We supply cryopumps to builders of vacuum equipment, whose operators need to read and command a pump from the front of the machine. We need a small keypad terminal with a one-line display, mounted in the builder's panel.

1. Volume and cost: 5,000 a year, at a works cost of 80 euros or less with the tooling spread over three years.
2. Keys: 24, six of them with a light. Operators in thin cleanroom gloves must find each key by touch and feel it act, at 2 N or less. A key must last 500,000 presses and bear 10 N.
3. Display: 16 characters at least 8 mm high, read in a lit room. Contrast must be adjustable without opening the case.
4. Panel, already fixed: steel up to 3 mm thick, cut-out 167 × 91 mm, four 4 mm holes on 205.4 × 63.2 mm about the same centre.
5. Room behind the panel: 250 × 140 mm and 40 mm deep, plugs not counted.
6. Mass: 600 g or less with everything fitted.
7. Rear: shielded from hoses and cables dragged past its sides, with both plugs reachable. The terminal must come off the panel without tools.
8. Front loads: 50 N from a hand leaning near the middle, 30 N from a thumb on the display. Each plug is pushed home with 30 N.
9. Surroundings: 0 to 50 °C, front wiped with a damp cloth and sealed to IP53 once in the panel.
10. Connections: RS-232 on a DE-9 female socket with 4-40 UNC posts; power on two round 2.36 mm pins, 6.7 mm apart and keyed. Supply 7.5 to 12 V DC, 250 mA at most.
11. Maker: a small plastics and sheet-metal shop. Its moulds open in one straight pull, without side actions, and assembly is by hand with ordinary drivers.

## Design

**What the panel and the gloves demand**

The cut-out is 167 mm long, but the holes are 205.4 mm apart. Something must reach 19 mm past each end of the cut-out and also set how hard the seal is squeezed.

The 50 N lean pushes the terminal backward. If it lands 18 mm above centre, the upper pair of fixings takes 50 × (31.6 + 18.2) / 63.2 = 39 N, or 20 N each. Plugs push the other way, with 30 N.

Gloved fingers need raised keys with a snap. Damp cloths need as few leak paths as possible.

**Layouts weighed**

| Choice | Taken | Alternative | Why the alternative loses |
|---|---|---|---|
| Keys | one silicone mat | 24 switches with caps | 48 pieces to buy and fit, and 24 openings to seal |
| | | flat membrane | cheap and tight, but hard to find by touch |
| Case | ABS | cast aluminium | the front and back walls alone hold about 65 cm³ at 2 mm; 65 × 1.65 g more is 107 g, so at least 617 g in all |
| Reach to the holes | four steel Z brackets | ears on the housing | the mould grows from 180 to about 221 mm, and a broken ear scraps the housing |
| Rear guard | steel pan with an open floor | closed floor | 181 cm² more of 1 mm steel is 142 g, so 652 g in all |
| | | moulded guard | a third large mould for 5,000 a year |

**Setting the seal by metal, not by feel**

The housing's raised frame measures 165.8 × 89.6 mm and enters the cut-out with 0.6 mm a side at the ends and 0.7 mm above and below. From 20 to 50 °C, ABS outgrows steel by 165.8 × 78e-6 × 30 = 0.39 mm, or 0.2 mm a side, so the frame stays free.

A ledge round the frame carries 3 mm closed-cell foam. The bracket feet seat on the panel when the ledge is 2 mm behind it, so the foam is squeezed by a third. An error of 0.2 mm in that gap keeps the squeeze between 27 and 40%. Tightening the knobs further doesn't change it.

Each bracket is 1.2 mm stainless strip, 11 mm wide. It lies over a stud in the cover and bears on the housing's rim, 12.5 mm inboard of the panel hole. Taking that whole lever, the lean gives 20 × 12.5 / (7 × 1.2² / 6) = 149 MPa at the hole, against a yield of about 205 MPa. The foam's own push comes on top. On this cautious sum, about 7 N of it at each bracket would use up the margin. That is 4 × 7 N over the 27 cm² of foam on the panel, or 10 kPa, and many closed-cell foams push harder at this squeeze. A soft grade and a proof load must settle it.

**Twenty-four keys from one moulding**

Each key stands on a sloping web, at 40° to the travel, which buckles and then returns it. Webs measure 0.27 to 0.35 mm across; the larger keys have the thinner ones, so that all feel alike. I estimate a snap at 1.3 to 1.6 N in 40 Shore A silicone.

After 0.76 mm the plunger lands on the board. The keys stand 0.8 mm above the frame, so a pressed key ends about level with it. Enter and clear are long and have a contact near each end.

Contacts are carbon ink printed on the plungers. Moulded-in pills have more life in hand, but 26 a terminal means 130,000 pills a year to place. The cost aim decides for ink.

The mat's rim is 4.2 mm high and the board squeezes it by 0.6 mm, or 14%, onto the back of the housing's face. Six board posts pass through 4.1 mm holes in the mat, which stretch about 10% and seal. Ribs 1 mm thick pinch the mat by 0.1 mm between the keys to hold the webs' feet.

Six clear pipes carry light to the lit keys from LEDs behind holes in the board. The pipes and holes are drawn; the LEDs aren't in the model yet.

**Keeping the face off the display**

A bought 16 × 1 LCD module gives characters 9.66 mm high and draws 2 mA, which leaves the current for lamps and logic. Its bezel stands 1.9 mm behind the housing. A beam along the display runs from the face to the board and carries part of a lean. I estimate that 50 N still uses 1.3 mm of the gap.

The window is 1.5 mm polycarbonate over a 13 mm opening. For a strip as wide as the span, 30 N gives (30 × 13 / 4) / (13 × 1.5² / 6) = 20 MPa, about a third of its strength.

**Plugs and presses on one board**

Both connectors stand on the main board, so there is no loose wiring. Fourteen screws hold it. At the middle digit key the posts are 45.5 mm apart sideways; a strip that wide bends by 10 × 45.5³ / (48 × 20,000 × 15.5) = 0.06 mm. A screw stands near each end of both connectors.

The cover has a well 7 mm deep for the plugs, and its opening backs the power header within 0.2 mm a side against a sideways pull.

**Pieces and how they are made**

| Piece | Material | Process | What it asks of the shape |
|---|---|---|---|
| Front housing, rear cover | ABS | injection moulding | walls about 2 mm, draft, cored posts, no undercuts |
| Keymat | silicone | compression moulding, then printing | flat plunger ends on one level; the pipes' grooves strip off their pins |
| Light pipe | PC | injection moulding | parting under the collar |
| Window, gasket, label | PC, foam, PET | steel-rule die | one thickness, rounded corners |
| Main board | FR4 | etched and drilled | parts on one side, key pads on the other |
| Bracket | stainless steel 304 | progressive die | bend radius of one thickness, holes clear of bends |
| Pan | steel DC01 | laser, brake, powder coat | one bend radius, corner reliefs |

Bought: display module with header and socket, DE-9 socket and jack posts, power header, screws, spacers, heat-set 6-32 studs, nylon thumb nuts, M3 clinch nuts and M3 × 10 knobs.

Assembly has only ordinary drivers, but the board needs soldering, the studs a heated tip and the clinch nuts a press. So the main board is bought ready soldered, with its jack posts locked in, and the display with its pin header soldered on. The studs are set where the cover is moulded, and the clinch nuts where the pan is folded.

**Order of assembly**

1. Bond the window into the housing.
2. Push the light pipes into the keymat and lay it in. Add the soldered board and drive its screws from the middle outward.
3. Plug the display into the board and screw it on.
4. Lower the cover, with its studs, over the connectors and drive four case screws.
5. Apply label and gasket, then fit brackets and thumb nuts.
6. Lower the pan, with its clinch nuts, onto the feet and screw in the knobs.

In a machine, the panel goes between feet and knobs.

**Check against the brief**

| Need | Verdict |
|---|---|
| 80 euros | not costed; served by the single keymat, printed contacts, a folded pan without its own mould, and die-cut flat pieces. What the ready-soldered board and display and the setting of studs and clinch nuts cost has to be worked out within it |
| 24 keys, six lit | 24 keys met, 18 plain and six with pipes; their light isn't shown until the six LEDs are added to the board and tried |
| Keys found by touch | to be tested in gloves; keys stand 2.6 mm above the face, at least 3.1 mm apart |
| 2 N, with a snap | to be tested; estimate 1.3 to 1.6 N |
| 500,000 presses | to be tested, for webs and ink |
| 10 N on a key | to be tested at the keys beside the board's display opening |
| Characters of 8 mm | met, 9.66 mm; reading them in a lit room is to be tried through the window |
| Contrast | not shown; the cover has a 4 mm hole for it, but the board must still get a trimmer under that hole |
| Panel cut-out and holes | met; a 3 mm panel leaves the M3 × 10 knob full thread in its nut |
| Room 250 × 140 × 40 mm | met, 221.4 × 122 × 34.7 mm |
| 600 g | met, 510 g |
| Side shield, plugs reachable | met; the pan's walls stand from 3.7 to 34.7 mm behind the panel, and its 177 × 103 mm opening clears both plugs |
| Off the panel without tools | met, four knobs |
| 50 N lean, 30 N thumb | to be tested, for display gap and bracket set |
| 30 N on plugs | to be tested |
| IP53 front, 0 to 50 °C | to be tested |
| Connections | connectors met; RS-232 signals to be tested once the controller has its firmware |
| 7.5 to 12 V, 250 mA | to be tested at both voltages; 0.4 W at 7.5 V is about 53 mA |
| Straight-pull moulds | met; the ABS and PC mouldings have 0.5° of draft or more along the pull, and only the soft keymat has grooves to strip |
| Assembly by hand with ordinary drivers | met; the board and display come ready soldered, the cover with its studs and the pan with its clinch nuts |

I accept these weak spots:

- The case is open round the connectors, so only the front is sealed.
- The pan's open floor leaves the cover exposed from straight behind.
- The keymat is the wear part, and it lies under the board and its 14 screws.
- Ketones attack ABS, so the front must be wiped without them.

design.py (build123d, millimetres) builds the pieces and their assembly, and ends with product, the parts list, where each made piece names the folder of its shop programs. Its other words: bodies: what moves as one, the first standing still; joins: how the copies of a body hold; joints: a tree, each at 0 in the pose drawn; holds_by: the pair that keeps a setting, or hand, or load; stops: copies that meet at the end of a range; order: each copy with the way it comes from, and how far; show: about six seconds of the product at work; stands: false if it is held, hung or bolted down; mounted: what a wall, door or bench holds; comes_out: pulls right out; part_of: the larger machine; limbs: a latch, tab or flap that bends as part of its piece; yearly: how many are made in a year; spec: the ratings, loads, sizes and flows of such a product.

FILE: design.py
from math import degrees, radians, tan

from build123d import *


# Case
CASE_L, CASE_W, CASE_H, CASE_R = 180.4, 104.2, 26.9, 8
WALL = 2
RIB, ROOT_R, DRAFT, BORE_DRAFT = 1.2, 0.5, 1, 0.5
FRONT_Z, FACE_Z, LEDGE_Z = 0.8, 2.6, 6.5  # raised frame, key face and gasket ledge, from the key tops
REAR_Z = FRONT_Z + CASE_H
FLOOR_Z, SHELF_Z, COVER_Z = FACE_Z + WALL, LEDGE_Z + WALL, REAR_Z - WALL
FRAME_L, FRAME_W, FRAME_R, FRAME_BAR, CROSS_BAR_Y = 165.8, 89.6, 3.5, 2.6, 18.2
FIELD_L, FIELD_W = FRAME_L - 2 * FRAME_BAR, FRAME_W - 2 * FRAME_BAR
CASE_SCREW_X, CASE_SCREW_Y, CASE_SCREW_Z, COUNTERBORE = 81.6, 43.4, REAR_Z - 3.6, 6.4
CASE_SCREWS = [(i * CASE_SCREW_X, j * CASE_SCREW_Y) for i in (-1, 1) for j in (-1, 1)]
CASE_POST_D, CASE_PILOT, CASE_CLEARANCE, CASE_POST_Z = 5.4, 2.1, 3.1, 17.2
SEAT_PITCH, SEAT_Y = 45, 49.8  # ribs under the cover's long edges
GASKET_T, GASKET_OUTSIDE, GASKET_INSIDE = 3, (CASE_L - 3, CASE_W - 3, CASE_R - 1.5), (FRAME_L + 0.6, FRAME_W + 0.6, FRAME_R + 0.3)

# Rear cover
COVER_INSET = WALL + 0.4
WELL_AT, WELL_L, WELL_W, WELL_Z = (-39.4, -37.5), 61.6, 17.4, REAR_Z - 7
LABEL_AT, LABEL_L, LABEL_W, LABEL_R, LABEL_T, LABEL_Z = (-31.3, 3.5), 75.8, 50.6, 0.6, 0.1, REAR_Z - 0.3
TRIMMER_AT, TRIMMER_HOLE, VENT_AT, VENT_HOLE = (-79.7, 8.3), 4, (41.9, 17.6), 3
COVER_RIB_H, COVER_RIB_L, COVER_SPINE_L = 6, 94, 140

# Keys
KEY_L, KEY_W, KEY_R, DIGIT_L, CLEAR_L, SCROLL_W, KEY_PLAY = 12.2, 10.6, 1.3, 9.6, 19.2, 13.4, 0.35
ROW_PITCH, DIGIT_PITCH, DISPLAY_Y = 13.7, 14, 31.3
ENTER_W = KEY_W + ROW_PITCH
ROWS = [9.5 - n * ROW_PITCH for n in range(4)]
DIGIT_XS = [49.4 - n * DIGIT_PITCH for n in range(3)]
COMMAND_X, SCROLL_X, FUNCTION_XS = 68.6, 50.4, (3, -39.6)
PLAIN_KEYS = [  # place, length, width
    *[((x, DISPLAY_Y), KEY_L, SCROLL_W) for x in (COMMAND_X, SCROLL_X)],
    *[((COMMAND_X, y), KEY_L, KEY_W) for y in ROWS[:2]],
    ((COMMAND_X, ROWS[2] - ROW_PITCH / 2), KEY_L, ENTER_W),
    *[((x, y), DIGIT_L, KEY_W) for y in ROWS for x in DIGIT_XS],
    ((FUNCTION_XS[0] - (CLEAR_L - KEY_L) / 2, ROWS[3]), CLEAR_L, KEY_W)]
LIT_KEYS = [((x, y), KEY_L, KEY_W) for x in FUNCTION_XS for y in ROWS[:3]]
KEYS = PLAIN_KEYS + LIT_KEYS
LAMPS = [k[0] for k in LIT_KEYS]
PIPE_D = 3.8
PIPE_L, COLLAR_D, COLLAR_T = 6, 4.4, 1
PIPE_BORE, COLLAR_GROOVE = 3.6, 5.2  # the key's bore stretches over the pipe and seals; its groove shuts the collar in

# Main board and keymat
BOARD_L, BOARD_W, BOARD_T, BOARD_Z, BOARD_NOTCH = 172, 96, 1.6, 9.2, 3.3
BOARD_TOP = BOARD_Z + BOARD_T
RIB_XS, ROW_GAPS = (58.4, 42.4, 28.4, 12.9, -6, -28), [y - ROW_PITCH / 2 for y in ROWS[:3]]
MAT_POSTS = [(RIB_XS[3], ROW_GAPS[0]), (RIB_XS[3], ROW_GAPS[2]), (RIB_XS[5], ROW_GAPS[1]), (RIB_XS[0], CROSS_BAR_Y),
             (RIB_XS[0], ROW_GAPS[1]), (-22, 11)]
BOARD_SCREWS = [*MAT_POSTS, (-47, -33), (-70, 9), (49, 42.7), *[(x, -FIELD_W / 2) for x in (-68, -8, 40)],
                *[(FIELD_L / 2, y) for y in (-28, 28)]]  # round the seal and at both ends of each connector
BOARD_POST_D, POST_LEAD, BOARD_PILOT, BOARD_HOLE, LAMP_HOLE = 4.6, 0.3, 1.8, 2.6, 2.1
MAT_OUTLINE = [(77.4, -39.6), (77.4, 40.4), (36.7, 40.4), (36.7, 17.5), (-48.4, 17.5), (-48.4, -25.9), (-12.5, -25.9), (-12.5, -39.6)]
MAT_T, MAT_HOLE = 1, 4.1  # the holes stretch 10% over the posts and seal on them
MAT_RIB, MAT_PINCH = 1, 0.1
RIM_T, RIM_TAPER, RIM_SQUEEZE = 1.5, 6, 0.6  # the board presses the mat's rim onto the housing's floor, by 14% of its height
WEB_H, WEB_ANGLE = 0.9, 40
WEB_ACROSS = {(DIGIT_L, KEY_W): 0.35, (KEY_L, KEY_W): 0.33, (KEY_L, SCROLL_W): 0.31, (CLEAR_L, KEY_W): 0.29, (KEY_L, ENTER_W): 0.27}
MAT_Z = BOARD_Z - MAT_T
KEY_ROOT_Z, WEB_SPREAD = MAT_Z - WEB_H, WEB_H * tan(radians(WEB_ANGLE))
KEY_TRAVEL, CONTACT_D, RING_D = 0.76, 4.5, 7  # the plungers' ends are printed with conductive carbon ink: dots, and rings under the lit keys
CONTACT_Z = BOARD_Z - KEY_TRAVEL
END_CONTACTS = {(KEY_L, ENTER_W): [(0, 8), (0, -8)], (CLEAR_L, KEY_W): [(5.4, 0), (-5.4, 0)]}  # a long key closes at either end
KEY_CONTACTS = [[(x + i, y + j) for i, j in END_CONTACTS.get((length, width), [(0, 0)])] for (x, y), length, width in PLAIN_KEYS]
CONTACTS = [at for places in KEY_CONTACTS for at in places]

# Display: 16 x 1 character module, 122 x 33
DISPLAY_AT, VIEW_L, VIEW_W = (-17, DISPLAY_Y), 99, 13  # the housing's opening is the module's viewing area
WINDOW_L, WINDOW_W, WINDOW_R, WINDOW_T, WINDOW_PLAY = VIEW_L + 4, VIEW_W + 4, 1, 1.5, 0.2
WINDOW_LEDGE_Z, BEAM_Y, BEAM_XS = FLOOR_Z + 0.5, 19, (-82, 31)
LCD_L, LCD_W, LCD_HX, LCD_HY, SPACER_H, SPACER_HOLE = 122, 33, 115, 25.2, 5, 4.3
BEZEL_L, BEZEL_W, BEZEL_H = 106.2, 21.6, 8.8
CHARACTERS, CHARACTER_PITCH, CHARACTER_L, CHARACTER_W, DRIVER_PITCH = 16, 6, 4.84, 9.66, 48
LCD_Z = BOARD_TOP + SPACER_H
LCD_SCREWS = [(DISPLAY_AT[0] + i * LCD_HX / 2, DISPLAY_Y + j * LCD_HY / 2) for i in (-1, 1) for j in (-1, 1)]
HEADER_X, HEADER_PITCH, PIN_HOLE, PIN_SIDE, SOCKET_H = 57.8, 2.54, 1, 0.64, 3.5
HEADER_AT = (DISPLAY_AT[0] + HEADER_X, DISPLAY_Y)  # at the reader's left, with pin 1 at the bottom of the inner column
HEADER_PINS = [(i * HEADER_PITCH / 2, (n - 3) * HEADER_PITCH) for n in range(7) for i in (-1, 1)]
TAIL = 3  # solder tails, from the board's top

# Serial socket: DE-9 female to IEC 60807-3, with 4-40 UNC posts
SERIAL_AT, SERIAL_H = (-27.7, -37.1), 10
FLANGE_L, FLANGE_W, NOSE_L, NOSE_W, NOSE_H = 30.8, 12.5, 16.33, 7.9, 6.2
JACK_SPAN, JACK_THREAD, JACK_PITCH, JACK_H, JACK_SHANK, LOCK_HOLE = 24.99, 2.84, 0.635, 6.2, 4.5, 3.2
JACKS = [(i * JACK_SPAN / 2, 0) for i in (-1, 1)]
SERIAL_PITCH, SERIAL_ROWS = 2.77, 2.84
SERIAL_PINS = [((2 - n) * SERIAL_PITCH, SERIAL_ROWS / 2) for n in range(5)] + [((1.5 - n) * SERIAL_PITCH, -SERIAL_ROWS / 2) for n in range(4)]

# Power header: two-way 0.093 inch pin-and-socket series
POWER_AT, POWER_L, POWER_W, POWER_H, POWER_RIDGE = (-58.3, -34.4), 15, 7.8, 19, 0.8
POWER_PITCH, POWER_CAVITY, POWER_PIN, POWER_HOLE, POWER_FLOOR = 6.7, 6.1, 2.36, 1.8, 5
POWER_PLAY = 0.2  # the cover backs the header against a pull on its cable
POWER_PINS = [(i * POWER_PITCH / 2, 0) for i in (-1, 1)]

# Panel clamps: 6-32 UNC
STUD_X, STUD_Y, STUD_D, STUD_PITCH, STUD_L = 78.7, 31.6, 3.5, 0.794, 11.1
STUD_TOP = REAR_Z + STUD_L
STUDS = [(i * STUD_X, j * STUD_Y) for i in (-1, 1) for j in (-1, 1)]
INSERT_D, INSERT_L, INSERT_BOSS, INSERT_BOSS_Z = 4.8, 7.1, 9.6, REAR_Z - 8.2
BRACKET_W, BRACKET_T, BRACKET_R = 11, 1.2, 1.2
BRACKET_CORNER = 0.6  # sharp punch corners chip
BRACKET_HEEL, BRACKET_WEB, BRACKET_TOE = -7, 16, 32  # from the stud
BRACKET_HOLE, FOOT_HOLE_X = 4, 24
FOOT_Z = LEDGE_Z - GASKET_T * 2 / 3  # with the feet on the panel the gasket is squeezed by a third
BRACKET_DROP = REAR_Z - FOOT_Z
NUT_D, NUT_SHANK_D, NUT_BOSS_D, NUT_SHANK, NUT_DISC, NUT_H = 16.2, 8, 6.8, 3.8, 2.4, 7
NUT_Z = REAR_Z + BRACKET_T

# Pan: it guards the rear and hangs on the brackets' feet; a host's panel of up to 3 mm goes between the feet and the knobs
PAN_L, PAN_W, PAN_H, PAN_T, PAN_R = 218, 122, 31, 1, 1
PAN_GAP, PAN_RELIEF = 0.4, 0.5  # at the folded corners
PAN_OPENING = (177, 103, 14)  # in its floor, for the plugs, the trimmer, the label and the thumb nuts
TAB_L, TAB_CORNER = 11.5, 1.5  # a tab with a clinch nut lies behind each foot
TAB_H = PAN_H + PAN_RELIEF + PAN_R + PAN_T
TAB_Z = FOOT_Z + BRACKET_T
PAN_Z = TAB_Z + TAB_H
CLINCH_HOLE, CLINCH_SHANK, CLINCH_D, CLINCH_H = 4.2, 0.9, 6.3, 1.5
KNOB_X = STUD_X + FOOT_HOLE_X
KNOBS = [(i * KNOB_X, j * STUD_Y) for i in (-1, 1) for j in (-1, 1)]
KNOB_D, KNOB_H, KNOB_DOME, KNOB_COLLAR_D, KNOB_COLLAR_H = 14, 4.5, 1.2, 7, 1.2
KNOB_THREAD, KNOB_PITCH, KNOB_L = 3, 0.5, 10  # M3


def facing(z0, z1):
    return Plane((0, 0, z0), x_dir=(1, 0, 0), z_dir=(0, 0, z1 - z0))


def sides(solid):
    return solid.faces().filter_by(Plane.XY, reverse=True)


def roots(solid, z):
    """The edges at which posts and bosses stand on the largest face at that height."""
    face = solid.faces().filter_by(Plane.XY).filter_by_position(Axis.Z, z - 0.01, z + 0.01).sort_by(SortBy.AREA)[-1]
    return [edge for wire in face.inner_wires() for edge in wire.edges()]


def block(length, width, radius, z0, z1, angle=DRAFT, grow=0):
    """A rounded block that has its sizes, plus grow a side, at z0 and narrows toward z1."""
    with BuildPart() as solid:
        with BuildSketch(facing(z0, z1)):
            RectangleRounded(length + 2 * grow, width + 2 * grow, radius + grow)
        extrude(amount=abs(z1 - z0))
        if angle:
            draft(sides(solid), facing(z0, z1), angle)
    return solid.part


def peg(d, z0, z1, angle=BORE_DRAFT):
    """A round post or bore that is d across at z0 and narrows toward z1."""
    with BuildPart() as solid:
        with BuildSketch(facing(z0, z1)):
            Circle(d / 2)
        extrude(amount=abs(z1 - z0))
        if angle:
            draft(sides(solid), facing(z0, z1), angle)
    return solid.part


def mat_outline(inset=0):
    with BuildSketch() as outline:
        Polygon(*MAT_OUTLINE, align=None)
        fillet(outline.vertices(), 3)
        if inset:
            offset(amount=-inset)
    return outline.sketch


def at_keys(shape):
    return [Location(at) * shape(length, width) for at, length, width in KEYS]


def key_opening(length, width):
    return block(length, width, KEY_R, FLOOR_Z, FACE_Z, grow=KEY_PLAY)


def mat_ribs():  # they pinch the keymat onto the board between the keys, so that the webs' feet can't spread
    clear = ROW_PITCH - KEY_W - MAT_RIB
    with BuildSketch() as field:
        Polygon(*MAT_OUTLINE, align=None)
        offset(amount=-RIM_T - 1, kind=Kind.INTERSECTION)
    with BuildPart() as ribs:
        with BuildSketch(Plane.XY.offset(FLOOR_Z)):
            with Locations(*[(x, 0) for x in RIB_XS]):
                Rectangle(MAT_RIB, CASE_W)
            with Locations(*[(0, y) for y in (CROSS_BAR_Y, *ROW_GAPS)]):
                Rectangle(CASE_L, MAT_RIB)
            add(field.sketch, mode=Mode.INTERSECT)
            for at, length, width in KEYS:
                with Locations(at):
                    Rectangle(length + clear, width + clear, mode=Mode.SUBTRACT)
        extrude(amount=MAT_Z + MAT_PINCH - FLOOR_Z)
        draft(sides(ribs), Plane.XY.offset(FLOOR_Z), BORE_DRAFT)
    return ribs.part


def board_post():  # its chamfer leads into the keymat's hole
    with BuildPart() as post:
        add(peg(BOARD_POST_D, FLOOR_Z, BOARD_Z))
        chamfer(post.edges().group_by(Axis.Z)[-1], POST_LEAD)
    return post.part


def housing_outside():
    """The housing before it is hollowed: body, raised frame, two sunken fields and the window's recess."""
    with BuildPart() as body:
        add(block(CASE_L, CASE_W, CASE_R, REAR_Z, LEDGE_Z))
        fillet(body.edges().group_by(Axis.Z)[0], 1)
        add(block(FRAME_L, FRAME_W, FRAME_R, LEDGE_Z, FRONT_Z, 2))
        for low, high in ((-FIELD_W / 2, CROSS_BAR_Y - FRAME_BAR / 2), (CROSS_BAR_Y + FRAME_BAR / 2, FIELD_W / 2)):
            with Locations((0, (low + high) / 2)):
                add(block(FIELD_L, high - low, 1.2, FRONT_Z, FACE_Z, 2), mode=Mode.SUBTRACT)
        fillet(body.edges().group_by(Axis.Z)[0], 0.5)
        with Locations(DISPLAY_AT):
            add(block(WINDOW_L, WINDOW_W, WINDOW_R, FACE_Z, FACE_Z + WINDOW_T, grow=WINDOW_PLAY), mode=Mode.SUBTRACT)
    return body.part


def make_front_housing():
    with BuildPart() as housing:
        add(housing_outside())
        add(block(CASE_L, CASE_W, CASE_R, REAR_Z, SHELF_Z, grow=-WALL), mode=Mode.SUBTRACT)
        add(block(FIELD_L, FIELD_W, 1.2, SHELF_Z, FLOOR_Z, grow=0.6), mode=Mode.SUBTRACT)
        for z in (SHELF_Z, FLOOR_Z):
            fillet(housing.edges().filter_by_position(Axis.Z, z - 0.01, z + 0.01), ROOT_R)
        with Locations(*BOARD_SCREWS):
            add(board_post())
        fillet(roots(housing, FLOOR_Z), ROOT_R)
        with Locations(DISPLAY_AT):  # the wall steps back behind the window's recess
            add(block(WINDOW_L, WINDOW_W, WINDOW_R, FLOOR_Z, WINDOW_LEDGE_Z, grow=1.4))
        with Locations((sum(BEAM_XS) / 2, BEAM_Y)):  # a beam along the display bears on the board and keeps the face off the glass
            add(block(BEAM_XS[1] - BEAM_XS[0], RIB, 0.4, FLOOR_Z, BOARD_Z, BORE_DRAFT))
        add(mat_ribs())
        with Locations(*BOARD_SCREWS):
            add(peg(BOARD_PILOT, BOARD_Z, FACE_Z + RIB), mode=Mode.SUBTRACT)
        with GridLocations(SEAT_PITCH, 2 * SEAT_Y, 3, 2):
            add(block(1.4, 3, 0.4, SHELF_Z, COVER_Z, BORE_DRAFT))
        with GridLocations(CASE_SCREW_X + CASE_L / 2, 2 * CASE_SCREW_Y, 2, 2):  # ties from the posts to the end walls
            add(block(6, RIB, 0.4, SHELF_Z, CASE_POST_Z - 1, BORE_DRAFT))
        with Locations(*CASE_SCREWS):
            add(peg(CASE_POST_D, FLOOR_Z, CASE_POST_Z))
            add(peg(CASE_PILOT, CASE_POST_Z, SHELF_Z), mode=Mode.SUBTRACT)
        add(housing_outside(), mode=Mode.INTERSECT)
        add(at_keys(key_opening), mode=Mode.SUBTRACT)
        with Locations(DISPLAY_AT):
            add(block(VIEW_L, VIEW_W, 0.5, WINDOW_LEDGE_Z, FACE_Z), mode=Mode.SUBTRACT)
    return housing.part


def power_opening(z0, z1, angle, play):
    with BuildPart() as opening:
        with Locations((POWER_AT[0], POWER_AT[1] - POWER_RIDGE / 2)):
            add(block(POWER_L, POWER_W + POWER_RIDGE, 0.2, z0, z1, angle, play))
    return opening.part


def cover_hollows():
    """What is sunk into the cover from outside: connector well, label recess, counterbores and holes."""
    with BuildPart() as hollows:
        with Locations(WELL_AT):
            add(block(WELL_L, WELL_W, 2, REAR_Z, WELL_Z, 2))
        fillet(hollows.edges().group_by(Axis.Z)[0], 0.6)
        with Locations(SERIAL_AT):
            add(block(FLANGE_L + 1.6, FLANGE_W + 1, 1.5, WELL_Z, WELL_Z - WALL))
        add(power_opening(WELL_Z, WELL_Z - WALL, DRAFT, POWER_PLAY))
        with Locations(LABEL_AT):
            add(block(LABEL_L + 1.6, LABEL_W + 1.6, LABEL_R, REAR_Z, LABEL_Z))
        with Locations(*CASE_SCREWS):
            add(peg(COUNTERBORE, REAR_Z, CASE_SCREW_Z, DRAFT))
            add(peg(CASE_CLEARANCE, CASE_SCREW_Z, CASE_POST_Z))
        with Locations(*STUDS):
            add(peg(INSERT_D, REAR_Z, INSERT_BOSS_Z))
        for at, d in ((TRIMMER_AT, TRIMMER_HOLE), (VENT_AT, VENT_HOLE)):
            with Locations(at):
                add(peg(d, REAR_Z, COVER_Z))
    return hollows.part


def make_rear_cover():
    with BuildPart() as cover:
        add(block(CASE_L, CASE_W, CASE_R, COVER_Z, REAR_Z, 2, grow=-COVER_INSET))
        with Locations(WELL_AT):
            add(block(WELL_L, WELL_W, 2, REAR_Z, WELL_Z - WALL, 2, grow=1.5))
        fillet(cover.edges().group_by(Axis.Z)[0], 1.2)
        with Locations(*CASE_SCREWS):
            add(peg(COUNTERBORE + 2 * RIB, COVER_Z, CASE_SCREW_Z - WALL, DRAFT))
            add(peg(CASE_POST_D + 0.2, CASE_SCREW_Z - WALL, CASE_POST_Z))
        with Locations(*STUDS):
            add(peg(INSERT_BOSS, COVER_Z, INSERT_BOSS_Z, DRAFT))
        fillet(roots(cover, COVER_Z), ROOT_R)
        with GridLocations(SEAT_PITCH / 2, 0, 5, 1):
            add(block(RIB, COVER_RIB_L, 0.4, COVER_Z, COVER_Z - COVER_RIB_H, BORE_DRAFT))
        add(block(COVER_SPINE_L, RIB, 0.4, COVER_Z, COVER_Z - COVER_RIB_H, BORE_DRAFT))
        add(cover_hollows(), mode=Mode.SUBTRACT)
        add(power_opening(WELL_Z - WALL, WELL_Z - WALL / 2, 30, POWER_PLAY + 0.45), mode=Mode.SUBTRACT)  # lead-in
    return cover.part


def key_top(length, width):
    """A key on its sloping web."""
    with BuildPart() as key:
        add(block(length, width, KEY_R, KEY_ROOT_Z, 0))
        fillet(key.edges().group_by(Axis.Z)[0], 0.6)
        add(block(length, width, KEY_R, MAT_Z, KEY_ROOT_Z, WEB_ANGLE, grow=WEB_SPREAD))
    return key.part


def key_hollow(length, width):
    """The room under a key, round the plunger whose end is its contact."""
    across = WEB_ACROSS[length, width]
    with BuildPart() as hollow:
        add(block(length, width, KEY_R, MAT_Z, KEY_ROOT_Z, WEB_ANGLE, grow=WEB_SPREAD - across))
        add(block(length, width, KEY_R, MAT_Z, BOARD_Z, 0, grow=WEB_SPREAD - across))
    return hollow.part


def keymat_outside():
    with BuildPart() as mat:
        with BuildSketch(Plane.XY.offset(MAT_Z)):
            add(mat_outline())
            add(mat_outline(RIM_T), mode=Mode.SUBTRACT)
        extrude(amount=FLOOR_Z - RIM_SQUEEZE - MAT_Z)
        draft(sides(mat), facing(MAT_Z, FLOOR_Z), RIM_TAPER)
        fillet(mat.edges().group_by(Axis.Z)[0], 0.2)
        with BuildSketch(Plane.XY.offset(MAT_Z)):
            add(mat_outline())
        extrude(amount=MAT_T)
        add(at_keys(key_top))
    return mat.part


def make_keymat():
    with BuildPart() as mat:
        add(keymat_outside())
        with BuildSketch(Plane.XY.offset(BOARD_Z)):  # air grooves from key to key and out into the case
            for y, end in [(DISPLAY_Y, SCROLL_X), *[(y, FUNCTION_XS[1]) for y in ROWS[:3]], (ROWS[3], FUNCTION_XS[0])]:
                with Locations((end, y)):
                    Rectangle(CASE_L, 1.5, align=(Align.MIN, Align.CENTER))
        extrude(amount=-0.3, mode=Mode.SUBTRACT)
        add(at_keys(key_hollow), mode=Mode.SUBTRACT)
        for places, d in ((CONTACTS, CONTACT_D), (LAMPS, RING_D)):
            with Locations(*places):
                add(peg(d, KEY_ROOT_Z, CONTACT_Z, 0))
        with Locations(*LAMPS):
            add(peg(PIPE_BORE, 0, CONTACT_Z, 0), mode=Mode.SUBTRACT)
            add(peg(COLLAR_GROOVE, PIPE_L - COLLAR_T, PIPE_L, 0), mode=Mode.SUBTRACT)
        with Locations(*MAT_POSTS):
            add(peg(MAT_HOLE, MAT_Z, BOARD_Z, 0), mode=Mode.SUBTRACT)
    return mat.part


def make_light_pipe():  # leads an LED's light to the top of its key
    with BuildPart() as pipe:
        add(peg(PIPE_D, PIPE_L - COLLAR_T, 0))
        add(peg(COLLAR_D, PIPE_L - COLLAR_T, PIPE_L))
    return pipe.part


def make_window():
    with BuildPart() as window:
        with BuildSketch():
            RectangleRounded(WINDOW_L, WINDOW_W, WINDOW_R)
        extrude(amount=WINDOW_T)
    return window.part


def make_panel_gasket():
    with BuildPart() as gasket:
        with BuildSketch():
            RectangleRounded(*GASKET_OUTSIDE)
            RectangleRounded(*GASKET_INSIDE, mode=Mode.SUBTRACT)
        extrude(amount=GASKET_T)
    return gasket.part


def make_rating_label():
    with BuildPart() as label:
        with BuildSketch():
            RectangleRounded(LABEL_L, LABEL_W, LABEL_R)
        extrude(amount=LABEL_T)
    return label.part


def board_outline():
    with BuildSketch() as outline:
        Rectangle(BOARD_L, 2 * (CASE_SCREW_Y - BOARD_NOTCH))
        Rectangle(2 * (CASE_SCREW_X - BOARD_NOTCH), BOARD_W)
        with Locations(DISPLAY_AT):
            Rectangle(BEZEL_L + 1, BEZEL_W + 1, mode=Mode.SUBTRACT)
        fillet(outline.vertices(), 1)
    return outline.sketch


def make_main_board():
    with BuildPart() as board:
        with BuildSketch():
            add(board_outline())
            for at, places, d in (((0, 0), BOARD_SCREWS, BOARD_HOLE), ((0, 0), LCD_SCREWS, SPACER_HOLE), ((0, 0), LAMPS, LAMP_HOLE),
                                  (SERIAL_AT, SERIAL_PINS, PIN_HOLE), (SERIAL_AT, JACKS, LOCK_HOLE), (POWER_AT, POWER_PINS, POWER_HOLE)):
                with Locations(at), Locations(*places):
                    Circle(d / 2, mode=Mode.SUBTRACT)
        extrude(amount=BOARD_T)
    return board.part


def make_bracket():
    inner, foot = BRACKET_WEB - BRACKET_T, -BRACKET_DROP
    with BuildPart() as bracket:
        with BuildSketch(Plane.XZ):
            with BuildLine():
                FilletPolyline((BRACKET_HEEL, BRACKET_T / 2), (inner + BRACKET_T / 2, BRACKET_T / 2), (inner + BRACKET_T / 2, foot + BRACKET_T / 2),
                               (BRACKET_TOE, foot + BRACKET_T / 2), radius=BRACKET_R + BRACKET_T / 2)
            trace(line_width=BRACKET_T)
        extrude(amount=BRACKET_W / 2, both=True)
        ends = bracket.edges().filter_by(Axis.Z).group_by(Axis.X)
        fillet(ends[0] + ends[-1], BRACKET_CORNER)
        with Locations((0, 0), (FOOT_HOLE_X, 0)):
            Hole(BRACKET_HOLE / 2)
    return bracket.part


def make_thumb_nut():
    top = NUT_SHANK + NUT_DISC
    with BuildPart() as nut:
        add(peg(NUT_D, NUT_SHANK, top, DRAFT))
        fillet(nut.edges().group_by(Axis.Z)[-1], 0.8)
        add(peg(NUT_SHANK_D, NUT_SHANK, 0, DRAFT))
        add(peg(NUT_BOSS_D, top, NUT_H, 10))
        fillet(nut.edges().group_by(Axis.Z)[-1], 0.5)
        fillet(roots(nut, NUT_SHANK) + roots(nut, top), 0.7)
        Hole(STUD_D / 2)
    return nut.part


def pan_tab():
    wall, top = (PAN_L - PAN_T) / 2, TAB_H - PAN_T / 2
    with BuildPart() as tab:
        with BuildSketch(Plane.XZ):
            with BuildLine():
                FilletPolyline((wall, PAN_H), (wall, top), (PAN_L / 2 - TAB_L, top), radius=PAN_R + PAN_T / 2)
            trace(line_width=PAN_T)
        extrude(amount=BRACKET_W / 2, both=True)
        fillet(tab.edges().filter_by(Axis.Z).group_by(Axis.X)[0], TAB_CORNER)
        with Locations((KNOB_X, 0, TAB_H)):
            Hole(CLINCH_HOLE / 2)
    return tab.part


def pan_body(inset):
    with BuildPart() as body:
        with BuildSketch(Plane.XY.offset(inset)):
            Rectangle(PAN_L - 2 * inset, PAN_W - 2 * inset)
        extrude(amount=PAN_H - inset)
        fillet(body.edges().group_by(Axis.Z)[0], PAN_R + PAN_T - inset)
    return body.part


def make_pan():
    bend = PAN_R + PAN_T
    with BuildPart() as pan:
        add(pan_body(0))
        add(pan_body(PAN_T), mode=Mode.SUBTRACT)
        with BuildSketch():
            RectangleRounded(*PAN_OPENING)
            with GridLocations(PAN_L, PAN_W, 2, 2):  # corner reliefs
                Rectangle(2 * (bend + PAN_RELIEF), 2 * (bend + PAN_RELIEF))
        extrude(amount=bend, mode=Mode.SUBTRACT)
        with BuildSketch(), GridLocations(PAN_L - 2 * PAN_T - PAN_GAP, PAN_W, 2, 2):  # the end walls cover the long walls' edges
            Rectangle(PAN_GAP, 2 * bend)
        extrude(amount=PAN_H, mode=Mode.SUBTRACT)
        with GridLocations(0, 2 * STUD_Y, 1, 2), PolarLocations(0, 2):
            add(pan_tab())
    return pan.part


def make_clinch_nut():
    with BuildPart() as nut:
        add(peg(CLINCH_D, 0, CLINCH_H, 0))
        add(peg(CLINCH_HOLE, 0, -CLINCH_SHANK, 0))
        Hole(KNOB_THREAD / 2)
    return nut.part


def make_knob():
    rim, edge = KNOB_D / 2, KNOB_H - KNOB_DOME
    with BuildPart() as knob:
        with BuildSketch(Plane.XZ) as head:
            with BuildLine():
                Polyline((0, KNOB_H), (0, KNOB_COLLAR_H), (rim, KNOB_COLLAR_H), (rim, edge))
                TangentArc((0, KNOB_H), (rim, edge), tangent=(1, 0))
            make_face()
            fillet(head.vertices().group_by(Axis.X)[-1], 1)
        revolve(axis=Axis.Z)
        add(peg(KNOB_COLLAR_D, 0, KNOB_COLLAR_H, 0))
        add(peg(KNOB_THREAD, 0, -KNOB_L, 0))
        chamfer(knob.edges().group_by(Axis.Z)[0], 0.4)
    return knob.part


def make_screw(d, length, head_d, head_h, point):
    with BuildPart() as screw:
        add(peg(head_d, 0, head_h, 0))
        fillet(screw.edges().group_by(Axis.Z)[-1], head_h / 2)
        with BuildSketch(Plane.XY.offset(head_h)):
            Rectangle(0.6 * head_d, 0.15 * head_d)
            Rectangle(0.15 * head_d, 0.6 * head_d)
        extrude(amount=-0.6 * head_h, mode=Mode.SUBTRACT)
        add(peg(d, 0, point - length, 0))
        add(peg(d, point - length, -length, 26))
    return screw.part


def make_stud():  # its body is drawn at the size of its hole; the knurl melts 0.3 a side into the boss
    with BuildPart() as stud:
        add(peg(STUD_D, 0, STUD_L, 0))
        chamfer(stud.edges().group_by(Axis.Z)[-1], 0.4)
        add(peg(INSERT_D, 0, -INSERT_L))
    return stud.part


def make_display_spacer():
    with BuildPart() as spacer:
        add(peg(5.6, 0, SPACER_H, 0))
        add(peg(SPACER_HOLE - 0.2, 0, -1.4, 0))
        Hole(1.5)
    return spacer.part


def make_display_board():
    with BuildPart() as board:
        with BuildSketch():
            Rectangle(LCD_L, LCD_W)
            with GridLocations(LCD_HX, LCD_HY, 2, 2):
                Circle(1.75, mode=Mode.SUBTRACT)
            with Locations((HEADER_X, 0)), Locations(*HEADER_PINS):
                Circle(PIN_HOLE / 2, mode=Mode.SUBTRACT)
        extrude(amount=BOARD_T)
        with GridLocations(DRIVER_PITCH, 0, 2, 1):  # driver chips under epoxy
            add(peg(14, BOARD_T, BOARD_T + 1.5, 45))
    return board.part


def make_display_bezel():
    with BuildPart() as bezel:
        add(block(BEZEL_L, BEZEL_W, 0.8, 0, -BEZEL_H, 0))
        add(block(BEZEL_L, BEZEL_W, 0.8, 0, 0.5 - BEZEL_H, 0, grow=-0.5), mode=Mode.SUBTRACT)
        add(block(VIEW_L, VIEW_W, 0.5, 0, -BEZEL_H, 0), mode=Mode.SUBTRACT)
    return bezel.part


def make_display_glass():
    with BuildPart() as glass:
        add(block(BEZEL_L, BEZEL_W, 0.8, 0, 0.5 - BEZEL_H, 0, grow=-0.5))
        with Locations((0, 0, 0.5 - BEZEL_H)), GridLocations(CHARACTER_PITCH, 0, CHARACTERS, 1):
            Box(CHARACTER_L, CHARACTER_W, 0.2)  # the character fields
    return glass.part


def make_display_header():
    with BuildPart() as header:
        add(block(2 * HEADER_PITCH, 7 * HEADER_PITCH, 0.4, 0, SPACER_H - SOCKET_H, 0))
        with Locations((0, 0, (SPACER_H - SOCKET_H) / 2)), Locations(*HEADER_PINS):
            Box(PIN_SIDE, PIN_SIDE, SPACER_H - SOCKET_H + 2 * TAIL)
    return header.part


def make_display_socket():
    with BuildPart() as socket:
        with BuildSketch():
            Rectangle(2 * HEADER_PITCH, 7 * HEADER_PITCH)
            with Locations(*HEADER_PINS):
                Rectangle(PIN_SIDE, PIN_SIDE, mode=Mode.SUBTRACT)
        extrude(amount=SOCKET_H)
        with BuildSketch(), GridLocations(2 * HEADER_PITCH, HEADER_PITCH, 2, 7):  # solder feet
            Rectangle(1.5, 0.5)
        extrude(amount=0.2)
    return socket.part


def make_serial_socket():
    with BuildPart() as socket:
        add(block(FLANGE_L, FLANGE_W, 1, 0, SERIAL_H, 0))
        with BuildSketch(Plane.XY.offset(SERIAL_H)) as nose:
            Trapezoid(NOSE_L + 0.95, NOSE_W, 80, rotation=180)  # NOSE_L across once its corners are rounded
            fillet(nose.vertices(), 2.5)
        extrude(amount=NOSE_H)
        with Locations(*SERIAL_PINS):
            add(peg(0.7, 0, -TAIL, 0))
            with Locations((0, 0, SERIAL_H + NOSE_H)):
                CounterSinkHole(0.55, 0.9, NOSE_H)
        with Locations(*JACKS):
            add(peg(LOCK_HOLE - 0.2, 0, -TAIL, 0))
            add(peg(JACK_THREAD, SERIAL_H, SERIAL_H - JACK_SHANK - 1.5, 0), mode=Mode.SUBTRACT)
    return socket.part


def make_jack_post():
    with BuildPart() as post:
        add(peg(4.2, 0, JACK_H, 0))
        chamfer(post.edges().group_by(Axis.Z)[-1], 0.2)
        add(peg(JACK_THREAD, 0, -JACK_SHANK, 0))
        add(peg(JACK_THREAD, JACK_H, JACK_H - JACK_SHANK, 0), mode=Mode.SUBTRACT)
    return post.part


def make_power_pin():
    with BuildPart() as pin:
        add(peg(POWER_PIN, 1, POWER_H - 3.5, 0))
        fillet(pin.edges().group_by(Axis.Z)[-1], 0.7)
        add(peg(POWER_HOLE - 0.3, 1, -TAIL, 0))
    return pin.part


def make_power_header():
    with BuildPart() as header:
        add(block(POWER_L, POWER_W, 0.3, 0, POWER_H, 0))
        with Locations((0.5, -POWER_RIDGE)):  # latch ridge
            add(block(POWER_L - 3, POWER_W, 0.2, 0, POWER_H, 0))
        with BuildSketch(Plane.XY.offset(POWER_FLOOR)):
            with Locations(*POWER_PINS):
                Circle(POWER_CAVITY / 2)
            with Locations(POWER_PINS[0]):  # the keyed cavity
                Rectangle(POWER_CAVITY / 2, POWER_CAVITY, align=(Align.MIN, Align.CENTER))
        extrude(amount=POWER_H, mode=Mode.SUBTRACT)
        with Locations(*POWER_PINS):
            add(make_power_pin(), mode=Mode.SUBTRACT)
    return header.part


if __name__ == "__main__":
    pipe, spacer = make_light_pipe(), make_display_spacer()
    stud, bracket, nut = make_stud(), make_bracket(), make_thumb_nut()
    knob, clinch_nut = make_knob(), make_clinch_nut()
    jack_post, power_pin = make_jack_post(), make_power_pin()
    case_screw, board_screw = make_screw(2.5, 14, 4.8, 2.1, 2), make_screw(2.2, 6, 4, 1.6, 0.3)
    display_screw = make_screw(3, 6, 5.6, 2.4, 0.4)
    assembly = Compound(children=[
        Location((0, 0, 0)) * make_front_housing(),  # Front housing-1
        Location((0, 0, 0)) * make_rear_cover(),  # Rear cover-1
        Location((0, 0, 0)) * make_keymat(),  # Keymat-1
        *[Location((*at, 0)) * pipe for at in LAMPS],  # Light pipe
        Location((*DISPLAY_AT, FACE_Z)) * make_window(),  # Window-1
        Location((0, 0, LEDGE_Z - GASKET_T)) * make_panel_gasket(),  # Panel gasket-1
        Location((*LABEL_AT, LABEL_Z)) * make_rating_label(),  # Rating label-1
        Location((0, 0, BOARD_Z)) * make_main_board(),  # Main board-1
        *[Location((*at, BOARD_TOP)) * board_screw for at in BOARD_SCREWS],  # Board screw
        *[Location((*at, BOARD_TOP)) * spacer for at in LCD_SCREWS],  # Display spacer
        Location((*HEADER_AT, BOARD_TOP)) * make_display_socket(),  # Display socket-1
        Location((*HEADER_AT, BOARD_TOP + SOCKET_H)) * make_display_header(),  # Display header-1
        Location((*DISPLAY_AT, LCD_Z)) * make_display_board(),  # Display board-1
        Location((*DISPLAY_AT, LCD_Z)) * make_display_bezel(),  # Display bezel-1
        Location((*DISPLAY_AT, LCD_Z)) * make_display_glass(),  # Display glass-1
        *[Location((*at, LCD_Z + BOARD_T)) * display_screw for at in LCD_SCREWS],  # Display screw
        Location((*SERIAL_AT, BOARD_TOP)) * make_serial_socket(),  # Serial socket-1
        *[Location((*SERIAL_AT, BOARD_TOP + SERIAL_H)) * Location(at) * jack_post for at in JACKS],  # Jack post
        Location((*POWER_AT, BOARD_TOP)) * make_power_header(),  # Power header-1
        *[Location((*POWER_AT, BOARD_TOP)) * Location(at) * power_pin for at in POWER_PINS],  # Power pin
        *[Location((*at, CASE_SCREW_Z)) * case_screw for at in CASE_SCREWS],  # Case screw
        *[Location((*at, REAR_Z)) * stud for at in STUDS],  # Stud
        *[Location((x, y, REAR_Z), (0, 0, 0 if x > 0 else 180)) * bracket for x, y in STUDS],  # Bracket
        *[Location((*at, NUT_Z)) * nut for at in STUDS],  # Thumb nut
        Location((0, 0, PAN_Z), (180, 0, 0)) * make_pan(),  # Pan-1
        *[Location((*at, TAB_Z + PAN_T)) * clinch_nut for at in KNOBS],  # Clinch nut
        *[Location((*at, FOOT_Z), (180, 0, 0)) * knob for at in KNOBS],  # Knob
    ])


def copies(name, places):
    return [f"{name}-{n + 1}" for n in range(len(places))]


def thread(male, d, pitch, z0, z1, x=0):
    return {"male": male, "d": d, "pitch": pitch, "from": [x, 0, z0], "to": [x, 0, z1]}


def put(names, side=1, travel=35):
    return {"put": names, "from": [0, 0, side], "travel": travel}


def key_limb(name, key, carried):
    (x, y), length, width = key
    reach = 0.1
    at, axis = ([x, y - KEY_RADIUS], [1, 0, 0]) if length > width else ([x + KEY_RADIUS, y], [0, 1, 0])
    return {"name": name, "of": "Keymat-1", "with": carried,
            "box": [[x - length / 2 - reach, y - width / 2 - reach, -reach], [x + length / 2 + reach, y + width / 2 + reach, CONTACT_Z + reach]],
            "at": [*at, FLOOR_Z], "axis": axis, "range": [0, KEY_SWING]}


KEY_RADIUS = 100
KEY_SWING = degrees(KEY_TRAVEL / KEY_RADIUS)
DISPLAY = "character LCD module 1601 large, 16 x 1, 122 x 33, 2 x 7 holes at the left end, 5 V 2 mA"
POWER_HEADER = "two-way keyed power header, 0.093 inch pins, 6.7 pitch, vertical, 250 V 9 A"
CARRIED = [[] for _ in PLAIN_KEYS] + [[name] for name in copies("Light pipe", LAMPS)]
KEY_NAMES = [f"key {name}" for name in "left right last next enter 1 2 3 4 5 6 7 8 9 minus 0 point clear monitor regen service control relays help".split()]
CLAMPS = range(1, len(STUDS) + 1)

product = {
    "name": "Cryopump remote keypad terminal",
    "yearly": 5000,
    "pieces": {
        "Front housing": {"folder": "front_housing", "material": "ABS", "finish": "#6f7177 plastic"},
        "Rear cover": {"folder": "rear_cover", "material": "ABS", "finish": "#6f7177 plastic"},
        "Keymat": {"folder": "keymat", "material": "silicone", "finish": "#e4e2d4 rubber"},  # with contacts of conductive carbon ink
        "Light pipe": {"folder": "light_pipe", "material": "PC", "finish": "clear"},
        "Window": {"folder": "window", "material": "PC", "finish": "clear"},
        "Panel gasket": {"folder": "panel_gasket", "material": "foam", "finish": "#4a483c foam"},  # closed-cell EPDM with an adhesive back
        "Rating label": {"folder": "rating_label", "material": "PET", "finish": "#e2e3e6 plastic"},
        "Main board": {"folder": "main_board", "material": "FR4", "finish": "green"},  # its controller still needs firmware
        "Bracket": {"folder": "bracket", "material": "stainless steel 304", "finish": "stainless steel"},
        "Pan": {"folder": "pan", "material": "steel DC01", "finish": "#232123 paint"},
        "Thumb nut": {"bought": "nylon thumb nut 6-32 UNC, round head 16, with shoulder", "material": "PA6", "finish": "#deded6 plastic", "grams": 0.8,
                      "threads": [thread(False, STUD_D, STUD_PITCH, 0, NUT_H)]},
        "Knob": {"bought": "thumb screw M3 x 10, plated steel, with a domed white nylon head 14", "material": "steel, PA6 head", "finish": "#ecebe4 plastic",
                 "grams": 1.3, "threads": [thread(True, KNOB_THREAD, KNOB_PITCH, 0, -KNOB_L)]},
        "Clinch nut": {"bought": "CLINCH M3", "finish": "zinc steel"},
        "Case screw": {"bought": "TAPPING 2.5x14", "finish": "zinc steel"},
        "Board screw": {"bought": "thread-forming screw for plastics 2.2 x 6, pan head, cross recess, blunt end", "material": "steel", "finish": "zinc steel",
                        "grams": 0.25, "threads": [thread(True, 2.2, -0.98, 0, -6)]},
        "Display screw": {"bought": "ISO7045 M3x6", "finish": "zinc steel"},
        "Stud": {"bought": "heat-set stud 6-32 UNC x 7/16, knurled body 5.4 x 7.1, for a hole of 4.8", "material": "brass", "finish": "nickel", "grams": 1.8,
                 "threads": [thread(True, STUD_D, STUD_PITCH, 0, STUD_L)]},
        "Display spacer": {"bought": "surface-mount threaded spacer M3 x 5", "material": "brass", "finish": "tin", "grams": 0.5,
                           "threads": [thread(False, 3, 0.5, SPACER_H, -1.4)]},
        "Display socket": {"bought": "pin socket 2x7, 2.54 mm pitch, surface-mount, 3.5 mm high", "material": "PA6, bronze contacts", "finish": "black plastic", "grams": 0.6},
        "Display header": {"bought": "pin header 2x7, 2.54 mm pitch, straight, body 1.5 mm high", "material": "PBT, brass pins", "finish": "black plastic", "grams": 0.8},
        "Display board": {"bought": DISPLAY, "material": "FR4", "finish": "green", "grams": 13},
        "Display bezel": {"bought": DISPLAY, "material": "mild steel", "finish": "black paint", "grams": 11},
        "Display glass": {"bought": DISPLAY, "material": "glass", "finish": "#a3a37e plastic", "grams": 22},  # the finish is its polariser film
        "Serial socket": {"bought": "D-sub DE-9 female socket, vertical, high profile, for boards", "material": "PBT, bronze contacts", "finish": "black plastic", "grams": 8,
                          "threads": [thread(False, JACK_THREAD, JACK_PITCH, SERIAL_H, SERIAL_H - JACK_SHANK - 1.5, x) for x, _ in JACKS]},
        "Jack post": {"bought": "round D-sub jack post 4-40 UNC", "material": "brass", "finish": "nickel", "grams": 0.7,
                      "threads": [thread(True, JACK_THREAD, JACK_PITCH, 0, -JACK_SHANK), thread(False, JACK_THREAD, JACK_PITCH, JACK_H, JACK_H - JACK_SHANK)]},
        "Power header": {"bought": POWER_HEADER, "material": "PA6", "finish": "#d9dbd6 plastic", "grams": 1.6},
        "Power pin": {"bought": POWER_HEADER, "material": "brass", "finish": "tin", "grams": 0.3},
    },
    "bodies": {"case": ["Front housing-1"], **{f"nut {n}": [f"Thumb nut-{n}"] for n in CLAMPS}},  # the pan and the brackets lift off once knobs and nuts are off
    "joins": [
        ["Window-1", "Front housing-1", "glue"], ["Panel gasket-1", "Front housing-1", "glue"], ["Rating label-1", "Rear cover-1", "glue"],
        *[[name, "Main board-1", "solder"] for name in ["Serial socket-1", "Display socket-1", *copies("Power pin", POWER_PINS), *copies("Display spacer", LCD_SCREWS)]],
        ["Display header-1", "Display board-1", "solder"],
        *[[f"Stud-{n}", "Rear cover-1", "press"] for n in CLAMPS],  # heat-set: the knurl is melted in
        *[[name, "Pan-1", "press"] for name in copies("Clinch nut", KNOBS)],
        *[[name, "Serial socket-1", "glue"] for name in copies("Jack post", JACKS)],  # thread locker that is safe on plastics
    ],
    "joints": [{"name": f"thumb nut {n}", "type": "screw", "on": "case", "moves": f"nut {n}", "at": [*at, NUT_Z], "axis": [0, 0, 1],
                "pitch": STUD_PITCH, "range": [0, 360 * (STUD_TOP - NUT_Z) / STUD_PITCH], "comes_out": True,
                "holds_by": [f"Thumb nut-{n}", f"Bracket-{n}"]} for n, at in enumerate(STUDS, 1)],
    "limbs": [key_limb(*key) for key in zip(KEY_NAMES, KEYS, CARRIED)],
    "stops": [{"joint": f"thumb nut {n}", "at": 0, "between": [f"Thumb nut-{n}", f"Bracket-{n}"]} for n in CLAMPS]
    + [{"joint": name, "at": KEY_SWING, "between": [name, "Main board-1"]} for name in KEY_NAMES],
    "order": [
        {"put": ["Front housing-1"]},
        put(["Window-1"], -1),
        {"group": "keymat", "steps": [{"put": ["Keymat-1"]}, put(copies("Light pipe", LAMPS))]},
        put(["@keymat"]),
        {"group": "board", "steps": [  # bought ready soldered, with its jack posts
            {"put": ["Main board-1"]}, put(copies("Display spacer", LCD_SCREWS)), put(["Display socket-1"]),
            put(["Serial socket-1"]), put(copies("Jack post", JACKS)), put(["Power header-1", *copies("Power pin", POWER_PINS)])]},
        put(["@board"]),
        put(copies("Board screw", BOARD_SCREWS)),
        {"group": "display", "steps": [  # bought with its header soldered on
            {"put": ["Display header-1"]}, put(["Display board-1", "Display bezel-1", "Display glass-1"])]},
        put(["@display"]),
        put(copies("Display screw", LCD_SCREWS)),
        {"group": "cover", "steps": [{"put": ["Rear cover-1"]}, put(copies("Stud", STUDS))]},  # studs set where the cover is moulded
        put(["@cover"]),
        put(copies("Case screw", CASE_SCREWS)),
        put(["Rating label-1"]),
        put(["Panel gasket-1"], -1),
        put(copies("Bracket", STUDS)),
        put(copies("Thumb nut", STUDS)),
        {"group": "pan", "steps": [{"put": ["Pan-1"]}, *[{"put": [f"Clinch nut-{n}"], "path": [[0, 0, 3], [25 if x < 0 else -25, 0, 0], [0, 0, 40]]}
                                                         for n, (x, _) in enumerate(KNOBS, 1)]]},  # set where the pan is folded
        put(["@pan"], travel=40),
        put(copies("Knob", KNOBS), -1),
    ],
    "show": [{"move": {f"thumb nut {n}": turns * 360 for n in CLAMPS}, "seconds": 1} for turns in (7, 0)] + [{"light": True, "seconds": 0.5}]
    + [{"move": {f"key {name}": to}, "seconds": 0.4} for name in ("monitor", "regen", "1", "enter") for to in (KEY_SWING, 0)],
    "stands": False,
    "mounted": copies("Bracket", STUDS),  # the panel belongs to the host
    "part_of": "cryopump system",
    "spec": {"size": [2 * (STUD_X + BRACKET_TOE), PAN_W, PAN_Z], "range_c": [0, 50],
             "grams": 510,  # the terminal's 280, and its pan and knobs
             "volts": 9, "watts": 2.25,  # rated 7.5 to 12 V and 250 mA at most; it draws about 0.4 W
             "ip": 53,  # the front alone, once it is in a panel; the rear is not sealed
             "mates": [["Serial socket-1", "DE-9 socket"], ["Jack post-1", "4-40 UNC"], ["Jack post-2", "4-40 UNC"], ["Power header-1", "two-way 0.093 inch power header"],
                       ["Panel gasket-1", "panel cut-out 167 x 91"], *[[name, "panel screw hole"] for name in copies("Bracket", STUDS)]],
             "loads": [{"on": "Main board-1", "newtons": 10, "way": [0, 0, 1], "at": [DIGIT_XS[1], ROWS[1], BOARD_Z]},
                       {"on": "Serial socket-1", "newtons": 30, "way": [0, 0, -1]}, {"on": "Power header-1", "newtons": 30, "way": [0, 0, -1]},
                       {"on": "Front housing-1", "newtons": 50, "way": [0, 0, 1], "at": [0, CROSS_BAR_Y, FRONT_Z]},
                       {"on": "Window-1", "newtons": 30, "way": [0, 0, 1]}]},
}
